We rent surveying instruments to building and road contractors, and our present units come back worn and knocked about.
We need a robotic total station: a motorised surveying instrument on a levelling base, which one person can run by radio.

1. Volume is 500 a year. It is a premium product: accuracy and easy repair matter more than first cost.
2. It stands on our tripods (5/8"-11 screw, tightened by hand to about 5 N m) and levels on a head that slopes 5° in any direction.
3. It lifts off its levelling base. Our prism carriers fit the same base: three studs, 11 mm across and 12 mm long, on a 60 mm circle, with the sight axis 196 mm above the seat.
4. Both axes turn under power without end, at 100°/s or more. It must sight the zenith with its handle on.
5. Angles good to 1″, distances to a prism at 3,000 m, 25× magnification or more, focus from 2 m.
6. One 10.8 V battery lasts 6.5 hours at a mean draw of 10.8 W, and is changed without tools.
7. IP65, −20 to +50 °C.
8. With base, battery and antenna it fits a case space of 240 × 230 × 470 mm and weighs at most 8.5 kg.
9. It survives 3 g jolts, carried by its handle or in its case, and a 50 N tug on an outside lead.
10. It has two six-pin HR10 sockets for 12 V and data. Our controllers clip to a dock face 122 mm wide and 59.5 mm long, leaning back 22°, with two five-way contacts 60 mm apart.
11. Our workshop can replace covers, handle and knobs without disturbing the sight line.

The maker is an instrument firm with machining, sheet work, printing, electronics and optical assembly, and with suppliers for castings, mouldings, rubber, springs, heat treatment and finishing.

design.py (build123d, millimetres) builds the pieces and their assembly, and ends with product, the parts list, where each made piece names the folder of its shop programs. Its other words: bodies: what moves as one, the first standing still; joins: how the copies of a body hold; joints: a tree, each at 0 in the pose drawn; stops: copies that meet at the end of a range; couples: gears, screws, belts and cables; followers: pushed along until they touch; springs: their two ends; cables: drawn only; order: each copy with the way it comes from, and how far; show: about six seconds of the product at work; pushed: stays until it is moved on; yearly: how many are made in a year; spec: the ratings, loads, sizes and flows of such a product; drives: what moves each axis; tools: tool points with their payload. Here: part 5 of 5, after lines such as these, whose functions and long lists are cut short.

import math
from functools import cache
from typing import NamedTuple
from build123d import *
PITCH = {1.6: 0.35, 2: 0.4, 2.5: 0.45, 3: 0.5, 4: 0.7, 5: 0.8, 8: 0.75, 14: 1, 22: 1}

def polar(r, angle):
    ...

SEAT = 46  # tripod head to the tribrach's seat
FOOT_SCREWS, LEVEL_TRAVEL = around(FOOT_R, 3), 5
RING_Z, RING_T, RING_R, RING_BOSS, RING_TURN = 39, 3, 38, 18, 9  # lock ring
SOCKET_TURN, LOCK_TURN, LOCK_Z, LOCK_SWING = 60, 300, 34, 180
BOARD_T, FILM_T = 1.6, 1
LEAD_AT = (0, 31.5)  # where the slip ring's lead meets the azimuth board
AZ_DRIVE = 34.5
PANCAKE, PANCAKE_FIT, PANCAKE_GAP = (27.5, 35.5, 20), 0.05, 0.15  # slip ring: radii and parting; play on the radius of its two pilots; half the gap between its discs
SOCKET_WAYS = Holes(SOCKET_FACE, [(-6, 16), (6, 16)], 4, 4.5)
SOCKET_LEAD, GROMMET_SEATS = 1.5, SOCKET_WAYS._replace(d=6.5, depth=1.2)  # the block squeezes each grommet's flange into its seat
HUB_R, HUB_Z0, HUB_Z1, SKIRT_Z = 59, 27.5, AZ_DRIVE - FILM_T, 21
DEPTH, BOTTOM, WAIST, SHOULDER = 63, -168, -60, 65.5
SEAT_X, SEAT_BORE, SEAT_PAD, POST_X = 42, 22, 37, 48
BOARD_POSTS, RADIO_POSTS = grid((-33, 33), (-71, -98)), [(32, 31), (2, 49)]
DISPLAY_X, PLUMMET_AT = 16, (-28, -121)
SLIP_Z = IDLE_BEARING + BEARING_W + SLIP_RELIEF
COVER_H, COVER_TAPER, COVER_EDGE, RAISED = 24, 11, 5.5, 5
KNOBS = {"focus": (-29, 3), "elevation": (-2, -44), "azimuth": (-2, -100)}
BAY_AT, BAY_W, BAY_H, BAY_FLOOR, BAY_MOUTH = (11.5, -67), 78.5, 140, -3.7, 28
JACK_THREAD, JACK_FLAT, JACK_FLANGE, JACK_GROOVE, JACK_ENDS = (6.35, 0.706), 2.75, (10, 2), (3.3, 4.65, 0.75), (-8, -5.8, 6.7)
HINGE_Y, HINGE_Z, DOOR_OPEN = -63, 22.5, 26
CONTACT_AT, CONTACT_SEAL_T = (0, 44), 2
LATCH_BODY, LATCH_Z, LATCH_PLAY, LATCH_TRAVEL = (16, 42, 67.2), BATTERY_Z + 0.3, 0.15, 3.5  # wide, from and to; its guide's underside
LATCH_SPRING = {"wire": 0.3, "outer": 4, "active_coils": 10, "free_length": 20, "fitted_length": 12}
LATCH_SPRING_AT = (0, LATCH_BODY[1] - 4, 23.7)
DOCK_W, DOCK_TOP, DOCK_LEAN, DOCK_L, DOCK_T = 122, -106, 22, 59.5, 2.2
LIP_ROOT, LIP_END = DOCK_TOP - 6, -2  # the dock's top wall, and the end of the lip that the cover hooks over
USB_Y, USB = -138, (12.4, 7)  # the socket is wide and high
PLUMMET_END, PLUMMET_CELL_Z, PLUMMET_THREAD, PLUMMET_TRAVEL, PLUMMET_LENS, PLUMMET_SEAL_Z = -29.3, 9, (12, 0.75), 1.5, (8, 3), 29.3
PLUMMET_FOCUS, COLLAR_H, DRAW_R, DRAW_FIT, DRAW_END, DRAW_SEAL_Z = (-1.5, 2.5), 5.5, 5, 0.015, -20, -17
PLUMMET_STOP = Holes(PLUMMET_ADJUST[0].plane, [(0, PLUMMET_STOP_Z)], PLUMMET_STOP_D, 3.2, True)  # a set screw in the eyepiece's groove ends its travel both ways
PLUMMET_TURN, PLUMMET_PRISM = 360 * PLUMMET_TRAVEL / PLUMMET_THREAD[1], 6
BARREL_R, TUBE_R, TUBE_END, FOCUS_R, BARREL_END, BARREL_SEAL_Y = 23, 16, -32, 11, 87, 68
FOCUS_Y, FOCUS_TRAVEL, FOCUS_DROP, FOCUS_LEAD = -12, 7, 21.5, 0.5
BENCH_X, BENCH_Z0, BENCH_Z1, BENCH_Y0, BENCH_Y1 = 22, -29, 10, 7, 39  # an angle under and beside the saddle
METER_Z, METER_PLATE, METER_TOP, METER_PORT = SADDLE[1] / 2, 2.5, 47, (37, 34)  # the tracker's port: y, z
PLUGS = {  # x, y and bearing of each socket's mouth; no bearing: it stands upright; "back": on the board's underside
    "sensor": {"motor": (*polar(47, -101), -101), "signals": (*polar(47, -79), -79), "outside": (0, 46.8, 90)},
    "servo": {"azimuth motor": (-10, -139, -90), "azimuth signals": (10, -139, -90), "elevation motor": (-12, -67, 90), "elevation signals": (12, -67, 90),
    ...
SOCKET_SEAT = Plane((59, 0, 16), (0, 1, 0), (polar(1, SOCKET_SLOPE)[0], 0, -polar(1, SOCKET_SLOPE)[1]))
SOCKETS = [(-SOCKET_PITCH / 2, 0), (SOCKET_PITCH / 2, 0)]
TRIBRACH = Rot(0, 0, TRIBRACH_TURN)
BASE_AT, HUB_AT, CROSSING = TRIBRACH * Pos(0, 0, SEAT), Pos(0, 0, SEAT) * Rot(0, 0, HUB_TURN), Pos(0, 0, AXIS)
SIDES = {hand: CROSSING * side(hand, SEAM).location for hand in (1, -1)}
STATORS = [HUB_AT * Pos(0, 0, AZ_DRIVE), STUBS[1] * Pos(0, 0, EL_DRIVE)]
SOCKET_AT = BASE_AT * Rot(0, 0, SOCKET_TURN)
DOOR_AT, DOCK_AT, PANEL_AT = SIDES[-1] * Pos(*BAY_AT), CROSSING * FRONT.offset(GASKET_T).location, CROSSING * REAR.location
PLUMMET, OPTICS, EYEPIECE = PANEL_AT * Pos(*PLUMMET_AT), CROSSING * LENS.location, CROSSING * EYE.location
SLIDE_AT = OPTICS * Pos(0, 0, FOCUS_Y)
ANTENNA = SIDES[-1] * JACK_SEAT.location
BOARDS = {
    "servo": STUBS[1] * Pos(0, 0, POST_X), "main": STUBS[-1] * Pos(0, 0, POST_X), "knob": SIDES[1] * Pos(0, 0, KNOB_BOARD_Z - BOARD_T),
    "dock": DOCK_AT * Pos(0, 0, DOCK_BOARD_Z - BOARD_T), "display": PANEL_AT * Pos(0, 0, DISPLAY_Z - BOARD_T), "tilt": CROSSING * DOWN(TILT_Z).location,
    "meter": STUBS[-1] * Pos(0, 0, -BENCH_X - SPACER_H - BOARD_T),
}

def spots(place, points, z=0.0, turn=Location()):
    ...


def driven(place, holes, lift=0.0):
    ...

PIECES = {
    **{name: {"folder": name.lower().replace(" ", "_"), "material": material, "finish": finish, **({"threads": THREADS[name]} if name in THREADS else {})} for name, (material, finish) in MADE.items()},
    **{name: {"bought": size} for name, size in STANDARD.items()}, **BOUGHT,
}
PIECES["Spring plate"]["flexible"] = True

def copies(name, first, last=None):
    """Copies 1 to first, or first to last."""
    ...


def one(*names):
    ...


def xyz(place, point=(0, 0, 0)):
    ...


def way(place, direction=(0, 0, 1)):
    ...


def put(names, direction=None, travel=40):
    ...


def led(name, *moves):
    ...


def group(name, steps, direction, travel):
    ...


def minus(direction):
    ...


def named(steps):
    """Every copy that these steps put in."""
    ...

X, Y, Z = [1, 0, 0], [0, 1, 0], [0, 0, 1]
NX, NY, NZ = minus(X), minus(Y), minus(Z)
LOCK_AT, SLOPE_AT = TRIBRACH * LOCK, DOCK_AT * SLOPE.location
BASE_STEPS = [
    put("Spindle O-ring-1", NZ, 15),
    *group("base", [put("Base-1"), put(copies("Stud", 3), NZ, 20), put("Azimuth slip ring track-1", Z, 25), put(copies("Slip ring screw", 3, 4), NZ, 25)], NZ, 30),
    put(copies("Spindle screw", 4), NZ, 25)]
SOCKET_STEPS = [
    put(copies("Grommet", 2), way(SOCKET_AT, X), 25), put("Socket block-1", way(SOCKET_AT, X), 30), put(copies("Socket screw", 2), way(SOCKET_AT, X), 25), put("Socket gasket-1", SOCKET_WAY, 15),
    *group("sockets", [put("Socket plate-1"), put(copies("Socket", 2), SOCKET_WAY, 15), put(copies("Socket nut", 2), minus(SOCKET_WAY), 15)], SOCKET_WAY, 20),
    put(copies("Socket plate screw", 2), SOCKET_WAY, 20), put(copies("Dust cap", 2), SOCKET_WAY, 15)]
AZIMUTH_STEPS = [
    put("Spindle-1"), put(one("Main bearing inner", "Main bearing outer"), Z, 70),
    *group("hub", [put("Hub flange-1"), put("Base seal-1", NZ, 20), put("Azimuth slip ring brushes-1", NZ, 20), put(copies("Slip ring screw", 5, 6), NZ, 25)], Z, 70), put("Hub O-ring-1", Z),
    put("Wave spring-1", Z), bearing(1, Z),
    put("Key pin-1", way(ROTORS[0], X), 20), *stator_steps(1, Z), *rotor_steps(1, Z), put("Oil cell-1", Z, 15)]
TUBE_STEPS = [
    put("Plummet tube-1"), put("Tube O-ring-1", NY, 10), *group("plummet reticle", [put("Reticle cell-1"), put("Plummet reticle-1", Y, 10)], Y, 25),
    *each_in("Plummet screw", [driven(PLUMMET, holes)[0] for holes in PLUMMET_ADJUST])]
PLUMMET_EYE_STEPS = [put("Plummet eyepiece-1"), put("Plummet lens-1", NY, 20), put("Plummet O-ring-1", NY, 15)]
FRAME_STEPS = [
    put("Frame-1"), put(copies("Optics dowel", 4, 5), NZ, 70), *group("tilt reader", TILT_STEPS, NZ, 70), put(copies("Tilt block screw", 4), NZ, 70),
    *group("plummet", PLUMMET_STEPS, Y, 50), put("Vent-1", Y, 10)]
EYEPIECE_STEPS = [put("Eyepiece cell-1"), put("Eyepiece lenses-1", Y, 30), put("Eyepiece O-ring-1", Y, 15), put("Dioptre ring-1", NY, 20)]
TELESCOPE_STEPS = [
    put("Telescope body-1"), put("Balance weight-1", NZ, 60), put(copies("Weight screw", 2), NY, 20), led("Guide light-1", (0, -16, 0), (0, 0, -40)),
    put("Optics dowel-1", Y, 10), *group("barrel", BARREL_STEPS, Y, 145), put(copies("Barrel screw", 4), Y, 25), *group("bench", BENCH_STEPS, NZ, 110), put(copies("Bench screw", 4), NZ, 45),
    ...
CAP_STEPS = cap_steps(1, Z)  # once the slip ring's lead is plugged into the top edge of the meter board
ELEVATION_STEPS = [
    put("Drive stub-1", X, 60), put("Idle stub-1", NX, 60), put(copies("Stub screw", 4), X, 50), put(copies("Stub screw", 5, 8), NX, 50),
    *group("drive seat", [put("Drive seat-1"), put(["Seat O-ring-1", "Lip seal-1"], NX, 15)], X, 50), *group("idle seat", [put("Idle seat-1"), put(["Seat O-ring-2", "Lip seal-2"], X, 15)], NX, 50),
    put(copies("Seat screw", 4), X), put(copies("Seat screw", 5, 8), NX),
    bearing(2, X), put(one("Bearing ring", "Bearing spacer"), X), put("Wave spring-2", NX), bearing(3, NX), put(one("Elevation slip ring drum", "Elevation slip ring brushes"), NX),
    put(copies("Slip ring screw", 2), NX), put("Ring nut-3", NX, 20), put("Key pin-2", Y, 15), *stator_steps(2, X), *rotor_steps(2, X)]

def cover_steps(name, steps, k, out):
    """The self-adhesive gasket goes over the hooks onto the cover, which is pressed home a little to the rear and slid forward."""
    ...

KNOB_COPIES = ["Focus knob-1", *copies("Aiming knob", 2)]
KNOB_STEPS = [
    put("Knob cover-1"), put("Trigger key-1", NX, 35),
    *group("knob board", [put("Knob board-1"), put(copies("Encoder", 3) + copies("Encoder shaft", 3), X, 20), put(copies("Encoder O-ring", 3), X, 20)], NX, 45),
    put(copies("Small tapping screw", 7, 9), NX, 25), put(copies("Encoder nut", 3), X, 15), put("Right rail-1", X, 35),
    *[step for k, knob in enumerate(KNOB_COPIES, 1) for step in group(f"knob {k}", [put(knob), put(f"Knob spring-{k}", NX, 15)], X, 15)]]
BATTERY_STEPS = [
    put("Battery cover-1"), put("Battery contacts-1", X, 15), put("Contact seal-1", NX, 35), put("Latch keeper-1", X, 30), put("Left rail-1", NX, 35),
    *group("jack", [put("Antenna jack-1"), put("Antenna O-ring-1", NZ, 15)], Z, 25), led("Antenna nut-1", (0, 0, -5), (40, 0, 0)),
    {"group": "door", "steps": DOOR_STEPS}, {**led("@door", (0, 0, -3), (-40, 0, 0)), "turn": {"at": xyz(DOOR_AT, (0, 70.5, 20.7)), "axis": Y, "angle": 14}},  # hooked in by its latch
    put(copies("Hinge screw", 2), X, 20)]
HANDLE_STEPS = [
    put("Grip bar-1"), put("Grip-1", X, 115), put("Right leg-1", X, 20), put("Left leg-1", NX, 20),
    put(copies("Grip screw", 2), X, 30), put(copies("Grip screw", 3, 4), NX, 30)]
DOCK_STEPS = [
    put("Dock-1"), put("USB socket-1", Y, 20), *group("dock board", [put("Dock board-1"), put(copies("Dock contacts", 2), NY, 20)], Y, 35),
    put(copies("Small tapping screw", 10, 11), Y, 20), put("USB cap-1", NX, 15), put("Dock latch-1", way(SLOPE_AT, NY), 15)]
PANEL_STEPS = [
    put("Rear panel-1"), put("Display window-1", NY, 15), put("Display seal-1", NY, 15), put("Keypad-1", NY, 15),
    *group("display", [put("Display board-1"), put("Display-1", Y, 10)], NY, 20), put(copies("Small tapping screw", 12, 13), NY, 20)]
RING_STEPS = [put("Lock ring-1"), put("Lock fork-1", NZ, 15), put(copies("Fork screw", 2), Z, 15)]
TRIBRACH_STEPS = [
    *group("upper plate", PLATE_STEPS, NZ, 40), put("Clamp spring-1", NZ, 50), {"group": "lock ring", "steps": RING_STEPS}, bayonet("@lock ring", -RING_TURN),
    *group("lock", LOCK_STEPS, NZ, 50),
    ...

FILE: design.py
# The tribrach is built round the studs and the battery goes in with its door. In use the instrument is set into the finished tribrach
# and locked by the knob, and the battery slides into the open door
# Screws, studs and ring nuts in metal get thread locker, and those that pass a sealed wall get sealant, as do the flanges of the stubs and sockets
# Instrument grease goes on the foot screws with their seats and cups, the lock ring, crank and studs, the focus slide and lead screw, and every seal that moves.
ORDER = [
    *AZIMUTH_STEPS, *BASE_STEPS, *group("frame", FRAME_STEPS, Z, 60), put(copies("Hub screw", 6), NZ, 50), *SOCKET_STEPS,
    *group("telescope", TELESCOPE_STEPS, Z, 170), *ELEVATION_STEPS, *CAP_STEPS,
    put("Servo board-1", X), put(one("Main board", "Radio"), NX), put(copies("Board screw", 4), X), put(copies("Board screw", 5, 10), NX),
    put("Dock grommet-1", NY, 15), put("Dock gasket-1", NY, 15), *group("dock", DOCK_STEPS, NY, 30), put(copies("Dock screw", 4), NY),
    {**led("Dock cover-1", *([length * v for v in way(SLOPE_AT, axis)] for length, axis in ((0.1, Z), (2.5, Y), (25, Z)))), "turn": {"at": xyz(SLOPE_AT, (0, LIP_END, 0)), "axis": X, "angle": -6}},  # hooked on, then swung in
    *group("rear panel", PANEL_STEPS, Y, 50), put(copies("Panel screw", 4), Y, 25),
    *group("plummet eyepiece", PLUMMET_EYE_STEPS, Y, 20), put("Plummet stop-1", way(driven(PLUMMET, PLUMMET_STOP)[0]), 10), put("Plummet knob-1", Y, 20),
    *cover_steps("knob cover", KNOB_STEPS, 1, X), put("Right bumper-1", X), put(copies("Cover screw", 4), X),
    *cover_steps("battery cover", BATTERY_STEPS, 2, NX), put("Left bumper-1", NX), put(copies("Cover screw", 5, 8), NX),
    put(copies("Handle dowel", 2), Z, 15), *group("handle", HANDLE_STEPS, Z, 60), put(copies("Handle bolt", 2), Z, 30),
    *group("right shell", [put("Right handle shell-1"), put("Right rub strip-1", X, 45)], X, 45),
    *group("left shell", [put("Left handle shell-1"), put("Left rub strip-1", NX, 45)], NX, 45),
    put("Shell screw-1", X), put("Shell screw-2", NX), put(copies("Sleeve screw", 2), NZ, 15), put("Antenna-1", Z, 15), *TRIBRACH_STEPS]


def rotor(k):
    return [f"{name}-{k}" for name in ("Bearing inner", "Key pin", "Disc hub", "Code disc", "Magnet holder", "Magnet ring", "Ring nut")] + copies("Holder screw", 4 * k - 3, 4 * k)


BODIES = {
    "foot": one("Foot plate", "Spring plate", "Tripod insert") + copies("Foot bolt", 3) + copies("Foot seat", 3) + copies("Foot cup", 3) + copies("Tab screw", 6),
    **{f"foot screw {k}": [f"{name}-{k}" for name in ("Foot screw", "Foot wheel", "Stop washer", "Stop screw")] for k in (1, 2, 3)},
    "lock": one("Lock shaft", "Lock O-ring", "Lock knob", "Knob pin"), "lock ring": named(RING_STEPS),
    "focus": one("Focus slide", "Focus lens", "Focus pin", "Focus nut", "Slide plunger"), "lead screw": one("Lead screw"), "eyepiece": named(EYEPIECE_STEPS),
    "plummet focus": named(TUBE_STEPS) + one("Plummet stop"), "plummet": named(PLUMMET_EYE_STEPS) + one("Plummet knob"),
    **{f"{name} knob": [f"Encoder shaft-{k}", f"Knob spring-{k}", knob] for k, (name, knob) in enumerate(zip(KNOBS, KNOB_COPIES), 1)},
    "latch": one("Latch"), "door": one("Door", "Latch guide", "Latch spring", "Battery") + copies("Small tapping screw", 5, 6),
}
for body, members in (
        ("base", named(TRIBRACH_STEPS + BASE_STEPS + SOCKET_STEPS) + rotor(1) + one("Spindle", "Main bearing inner", "Oil cell")),
        ("telescope", named(TELESCOPE_STEPS + CAP_STEPS) + rotor(2) + one("Drive stub", "Idle stub", "Bearing spacer", "Elevation slip ring drum") + copies("Stub screw", 8) + ["Bearing inner-3", "Ring nut-3"]),
        ("alidade", named(ORDER))):
    BODIES[body] = [name for name in members if not any(name in taken for taken in BODIES.values())]


def copy_names(*names):
    """A piece's name stands for its first copy."""
    return [name if name[-1].isdigit() else f"{name}-1" for name in names]


def joins(how, *pairs):
    return [[*copy_names(*pair), how] for pair in pairs]


def each(count, a, b):
    return [tuple(name if name[-1].isdigit() else f"{name}-{k}" for name in (a, b)) for k in range(1, count + 1)]


# The outer rings of the azimuth bearings and of the idle bearing slide into their seats, and are bonded there while the wave springs preload them.
# Heat then changes the elevation bearings' preload by a fifth at most, as the uprights give.
JOINS = [
    *joins("press", *each(3, "Bush", "Upper plate-1"), *each(3, "Screw cap", "Upper plate-1"), *each(3, "Foot wheel", "Foot screw"),
           ("Knob pin", "Lock shaft"), ("Key pin-1", "Spindle"), ("Key pin-2", "Drive stub"), *each(2, "Handle dowel", "Frame-1"), *each(2, "Dust cap", "Socket"),
           ("USB cap", "USB socket"), *each(3, "Knob spring", "Encoder shaft"), *zip(copies("Knob spring", 3), KNOB_COPIES),
           ("Bearing outer-2", "Drive seat"), ("Main bearing inner", "Spindle"), ("Lip seal-1", "Drive seat"), ("Lip seal-2", "Idle seat"), ("Slide plunger", "Focus slide"),
           *each(2, "Grommet", "Base-1"), ("Dock grommet", "Frame"), ("Base seal", "Hub flange"),
           *zip(copies("Optics dowel", 5), ("Telescope body", "Barrel", "Barrel", "Frame", "Frame"))),
    *joins("glue", ("Bubble", "Upper plate"), ("Bearing outer-3", "Idle seat"), ("Gasket-1", "Knob cover"), ("Gasket-2", "Battery cover"), *each(2, "Meter eccentric", "Barrel-1"),
           *each(2, "Winding", "Sensor board"), *each(2, "Magnet ring", "Magnet holder"), *each(2, "Code disc", "Disc hub"), *each(4, "Bridge prism", "Light bridge"),
           ("Main bearing outer", "Hub flange"), ("Bearing outer-1", "Hub flange"), *each(3, "Foot seat", "Foot plate-1"), *each(2, "Tilt lens", "Tilt block-1"), ("Plummet prism", "Tilt block"),
           ("Plummet objective", "Plummet sleeve"), ("Plummet reticle", "Reticle cell-1"), ("Plummet lens", "Plummet eyepiece"), ("Plummet knob", "Plummet eyepiece"), ("Vent", "Frame"),
           ("Right rail", "Knob cover"), ("Left rail", "Battery cover"), ("Right rub strip", "Right handle shell"), ("Left rub strip", "Left handle shell"),
           ("Trigger key", "Knob cover"), ("Keypad", "Rear panel"), ("Battery contacts", "Battery cover"), ("Contact seal", "Battery cover"),
           ("Latch keeper", "Battery cover"),
           ("USB socket", "Dock"), ("Dock latch", "Dock"), ("Display seal", "Rear panel"), ("Display window", "Rear panel"), *each(2, "Dock contacts", "Dock-1"),
           ("Beam splitter", "Barrel"), ("Objective", "Barrel"), ("Focus lens", "Focus slide"), ("Home sensor", "Optics bench"),
           ("Erecting prism", "Prism mount"), ("Reticle", "Reticle cell-2"), ("Eyepiece bezel", "Telescope body"), ("Eyepiece lenses", "Eyepiece cell"), ("Dioptre ring", "Eyepiece cell"),
           ("Guide light", "Telescope body"), *each(2, "Tracker window", "Tracker bezel-1")),
    *joins("solder", *each(3, "Encoder", "Knob board-1"), *each(2, "Dock contacts", "Dock board-1"), ("Display", "Display board")),
    *joins("overmould", ("Grip", "Grip bar")), *joins("snap", ("Dock cover", "Dock latch")), *joins("rests", ("Battery", "Door")),
]


def joint(name, kind, on, place, axis=Z, **more):
    return {"name": name, "type": kind, "on": on, "moves": more.pop("moves", name), "at": xyz(place), "axis": way(place, axis), **more}


JOINTS = [
    joint("level", "slide", "foot", Pos(0, 0, SEAT), moves="base", range=[-LEVEL_TRAVEL, LEVEL_TRAVEL]),
    *[joint(f"foot screw {k}", "hinge", "foot", at) for k, at in enumerate(spots(TRIBRACH, FOOT_SCREWS, 10), 1)],
    joint("lock", "hinge", "base", LOCK_AT * Pos(0, 0, 44), NZ, range=[0, LOCK_SWING], holds_by=one("Lock O-ring", "Lock block")),
    joint("lock ring", "hinge", "base", Pos(0, 0, RING_Z), range=[-RING_TURN - 1, 1]),
    joint("azimuth", "hinge", "base", Pos(0, 0, SEAT + HUB_Z1), moves="alidade"),
    joint("elevation", "hinge", "alidade", CROSSING, X, moves="telescope"),
    joint("focus", "slide", "telescope", SLIDE_AT, range=[-FOCUS_TRAVEL, FOCUS_TRAVEL]),
    joint("lead screw", "hinge", "telescope", OPTICS * Pos(0, -FOCUS_DROP, BENCH_Y0)),
    joint("eyepiece", "screw", "telescope", EYEPIECE * Pos(0, 0, 77), range=[-180, 180], pitch=1, holds_by=one("Eyepiece O-ring", "Eyepiece mount")),
    joint("plummet focus", "slide", "alidade", PLUMMET, range=list(PLUMMET_FOCUS), holds_by=one("Tube O-ring", "Plummet sleeve")),
    joint("plummet", "screw", "plummet focus", PLUMMET * Pos(0, 0, 21), range=[-PLUMMET_TURN, PLUMMET_TURN], pitch=PLUMMET_THREAD[1], holds_by=one("Plummet O-ring", "Plummet tube")),
    *[joint(f"{name} knob", "hinge", "alidade", SIDES[1] * Pos(*at, COVER_H), holds_by=[f"Encoder shaft-{k}", f"Encoder-{k}"]) for k, (name, at) in enumerate(KNOBS.items(), 1)],
    joint("door", "hinge", "alidade", DOOR_AT * Pos(0, HINGE_Y, HINGE_Z), X, range=[0, DOOR_OPEN], after={"latch": LATCH_TRAVEL}, holds_by=one("Latch", "Battery cover")),
    joint("latch", "slide", "door", DOOR_AT * Pos(0, 55, LATCH_SPRING_AT[2]), NY, range=[0, LATCH_TRAVEL]),
]
STOPS = [{"joint": name, "at": at, "between": copy_names(a, b)} for name, at, a, b in (
    ("level", -LEVEL_TRAVEL, "Bush", "Foot wheel"), ("level", LEVEL_TRAVEL, "Bush", "Stop washer"), ("focus", -FOCUS_TRAVEL, "Focus pin", "Barrel"),
    ("focus", FOCUS_TRAVEL, "Focus pin", "Barrel"), ("lock", 0, "Lock knob", "Lock block"), ("lock", LOCK_SWING, "Lock knob", "Lock block"),
    ("door", DOOR_OPEN, "Door", "Door hinge"), ("latch", 0, "Latch", "Door"), ("latch", LATCH_TRAVEL, "Latch", "Door"),
    ("eyepiece", -180, "Eyepiece cell", "Eyepiece stop"), ("eyepiece", 180, "Eyepiece cell", "Eyepiece stop"),
    ("plummet", -PLUMMET_TURN, "Plummet eyepiece", "Plummet stop"), ("plummet", PLUMMET_TURN, "Plummet eyepiece", "Plummet stop"),
    ("plummet focus", PLUMMET_FOCUS[0], "Plummet tube", "Plummet sleeve"), ("plummet focus", PLUMMET_FOCUS[1], "Plummet tube", "Plummet stop-2"))]
COUPLES = [
    {"follows": "level", "drive": "foot screw 1", "ratio": -PITCH[8] / 360, "between": one("Bush", "Foot screw")},
    *[{"follows": f"foot screw {k}", "drive": "level", "ratio": -360 / PITCH[8], "between": [f"Foot screw-{k}", f"Bush-{k}"]} for k in (2, 3)],
    {"follows": "lead screw", "drive": "focus", "ratio": -360 / FOCUS_LEAD, "between": one("Lead screw", "Focus nut")},
]


def point(at, direction, body="alidade", place=CROSSING):
    return [body, xyz(place, at), way(place, direction)]


def plug(board, name, leaving=True, place=None):
    """The mouth of a board's socket, for a cable that leaves or enters it."""
    x, y, bearing_, *back = PLUGS[board][name]
    rise = 4.5 if bearing_ is None else 2
    out = (0, 0, -1 if back else 1) if bearing_ is None else (*polar(1, bearing_), 0)
    return point((x, y, -rise if back else BOARD_T + rise), out if leaving else minus(out), "telescope" if board == "meter" else "alidade", place or BOARDS[board])


def inside(at, direction):
    return point(at, direction, "telescope")


def cable(d, colour, *through):
    return {"d": d, "finish": f"{colour} plastic", "through": list(through)}


# Supply: the battery gives 10.8 V to the main board, 2.6 A with both motors at their peak. 12 V from a base socket comes through the azimuth slip ring and its own
# lead, on three 1 A contacts a pole, to a 3 A resettable fuse, a suppressor and a diode on the main board. Both then pass a 4 A fuse and the main switch, a transistor.
# The trigger key turns that switch on and the main board's controller holds it; a long press, or a reset by its watchdog, cuts motors, laser and all else.
# The main, servo and meter boards each make their own 3.3 V. The dock's supply has a switch of its own, which closes only when a controller answers.
# Motors: one three-phase bridge for each axis on the servo board, 0.5 A rated and 1 A peak, by the motor cable to its sensor board; there are no brakes.
# Code discs and tilt reader: 3.3 V and inputs on the servo board. Knobs: read on the knob board, which reports to the servo board.
# The bridges sleep unless the servo board's controller holds their line high, so a reset by its watchdog stops both motors.
# Main board: radio, display, a serial line each for the dock and the base sockets (RS-232), and USB for the dock's socket alone.
# Meter board, fed through the elevation slip ring: laser, tracker, guide light, focus motor (H-bridge, 0.04 A) with its encoder, and home sensor.
# The focus counts from the home sensor and comes to each setting from the same side, which leaves out the nut's backlash.
# The leads of both side covers have a loop, so that a cover comes off by 100 before it is unplugged.
CABLES = [
    *[cable(SOCKET_LEAD, "red", point((x, -2.3, -8), (0, -0.8, -0.6), "base", SOCKET_AT * SOCKET_SEAT.location), point((44, y, z), NX, "base", SOCKET_AT),
            point((PANCAKE[1] - 0.5, y, z), NX, "base", SOCKET_AT)) for (x, _), (y, z) in zip(SOCKETS, SOCKET_WAYS.points)],
    cable(3, "red", point((*LEAD_AT, HUB_Z0), Z, place=HUB_AT), point((*LEAD_AT, AZ_DRIVE), Z, place=HUB_AT)),
    *[cable(1.8, colour, plug("sensor", name, place=STATORS[0]), point((53.5, y, -151.5), Z), plug("servo", f"azimuth {name}", False))
      for name, colour, y in (("motor", "red", -10), ("signals", "grey", 10))],
    *[cable(1.8, colour, plug("sensor", name, place=STATORS[1]), plug("servo", f"elevation {name}", False)) for name, colour in (("motor", "red"), ("signals", "grey"))],
    cable(2.5, "blue", plug("servo", "main"), point((41, -50, -126), NX), point((-41, -50, -116), NX), plug("main", "servo", False)),
    cable(1.6, "grey", plug("tilt", "servo"), point((12, -41, -114.5), (1, -0.3, 0)), point((43, -46, -113), X), plug("servo", "tilt", False)),
    cable(2.5, "red", plug("sensor", "outside", place=STATORS[0]), point((-53.5, 0, -151.5), Z), plug("main", "outside", False)),
    cable(2.5, "grey", plug("knob", "servo"), point((73, 32, -90), Z), point((68, 36, -52), Z), point((61, 44, -41), (-1, 1, 0)), point((53.5, 50, -54), NZ), point((52, 50, -100), NZ),
          plug("servo", "knob", False)),
    cable(2.5, "red", point((-59.6, -BAY_AT[0], BAY_AT[1] + CONTACT_AT[1] - 6), NZ), point((-58, 0, -39), Y), point((-57, 40, -38), Y), point((-57, 49, -47), NZ), point((-57, 40, -56), NY),
          point((-56, 7, -55), NY), plug("main", "battery", False)),
    cable(2, "blue", plug("main", "telescope"), point((-54, 8, -22), (0, -0.35, 1))),
    cable(1.8, "blue", inside((-SLIP_Z - 3, 0, -10), Z), inside((-SLIP_Z - 3, 0, -7), Z), inside((-SLIP_Z + 3, 0, -1), X), inside((-29, 0, 0), X),
          inside((-21.5, 0, 8), Z), inside((-21, 0, 44), Z), inside((-4, 1, 63), (1, 0, 0.3)), inside((14, 2, 66), X), plug("meter", "main", False)),
    cable(1.8, "grey", plug("main", "radio"), point((-52, -33, -15), Z), point((-52, -22, RADIO_POSTS[0][1] - 3), Z)),
    cable(1.4, "black", point((-POST_X - 7, -14, 38), NX), point((-62, -22, 37), NY), point((-65, -33, 26), NZ), point((-69, -22, 15), Y), point((-75, 16, 15), Y), point((-78, 26, 24), Z),
          point((-81, 16, 33), NY), point((-87, 4, 36), (-1, -0.5, 0.3)), point((0, 0, JACK_ENDS[0]), Z, place=ANTENNA)),
    cable(2, "grey", plug("main", "dock"), point((-42, -48.5, -132), X), point((-9, -50, -137), X), point((0, -58, -137), NY), point((0, -DEPTH - 1, -137), NY), plug("dock", "main", False)),
    cable(1.4, "black", plug("dock", "usb"), point((13 - DOCK_W / 2, USB_Y + 2, 5.5), NX, place=DOCK_AT)),
    cable(2.5, "grey", plug("main", "display"), point((-43, 47.5, -128), X), point((-DISPLAY_X - 7, 48.5, -128), X), plug("display", "main", False)),
    cable(1.4, "grey", plug("meter", "laser"), inside((15, -18, 64), NX), inside((8, -18, 57), NZ), inside((8, -18, METER_TOP), NZ)),
    cable(1.6, "grey", plug("meter", "tracker"), inside((14, 41, 64), (-1, 0.6, 0)), inside((5, 46, 56), NZ), inside((5, 46, METER_PORT[1] + 9), NZ)),
    cable(1, "grey", plug("meter", "home"), inside((15, -4, -51), (-1, 0.5, 0)), inside((7, 0, -44), Z), inside((7, 0, -FOCUS_DROP - 3), Z)),
    cable(1.5, "red", plug("meter", "focus"), inside((13, 39.5, -52), NX), inside((0, 41, -40), Z), inside((0, BENCH_Y1 + 0.8, -FOCUS_DROP - 3), Z)),
    cable(1.4, "grey", plug("meter", "light"), inside((15, 23, -51), NX), inside((7, 30, -44), (0, 1, 1)), inside((7, 44, -38), Y)),
    {"d": 2.2, "finish": "black rubber", "through": [point(at, to, place=DOCK_AT) for at, to in (  # the USB cap's tether, a rubber cord
        ((-DOCK_W / 2 - 4, USB_Y + 7, 5), (-0.3, 1, 0)), ((-73, -125.5, 6), NX), ((-81, -136, 7), NY), ((-73, -148, 6), (1, -0.4, 0)), ((-DOCK_W / 2 - 4, USB_Y - 11, 5), X))]},
]
TORQUE = {"rated": 0.15, "peak": 0.3, "speed": 115, "brake": False}
product = {
    "name": "Robotic total station", "yearly": 500, "pieces": PIECES, "bodies": BODIES, "joins": JOINS, "joints": JOINTS, "stops": STOPS, "couples": COUPLES,
    "followers": [{"joint": "lock ring", "between": one("Lock fork", "Lock shaft"), "pushed": True}],
    "springs": [{"copy": "Latch spring-1", "from": ["door", xyz(DOOR_AT, LATCH_SPRING_AT)], "to": ["latch", xyz(DOOR_AT * Pos(0, LATCH_SPRING["fitted_length"]), LATCH_SPRING_AT)]}],
    "drives": [{"joint": "azimuth", "by": ["Magnet ring-1", "Winding-1"], **TORQUE}, {"joint": "elevation", "by": ["Winding-2", "Magnet ring-2"], **TORQUE},
               {"joint": "focus", "by": one("Focus motor", "Lead screw"), "rated": 10, "peak": 20, "speed": 4}],
    "tools": [{"on": "Barrel-1", "at": xyz(OPTICS, (0, 0, BARREL_END)), "payload_kg": 0}], "cables": CABLES, "order": ORDER,
    "show": [{"move": {"azimuth": 60, "elevation": 25, "azimuth knob": 180, "elevation knob": 90}, "seconds": 1}, {"move": {"focus": 6, "focus knob": 180}, "seconds": 1},
             {"move": {"azimuth": 240, "elevation": 155}, "seconds": 2.6}, {"move": {"azimuth": 0, "elevation": 0, "focus": 0}, "seconds": 2.4}],
    "spec": {"grams": 5500 + 700 + 350, "volts": 10.8, "watts": 10.8, "ip": 65, "run_hours": 6.5, "mates": [["Tripod insert-1", "5/8-11"]]},  # instrument, tribrach, battery
}
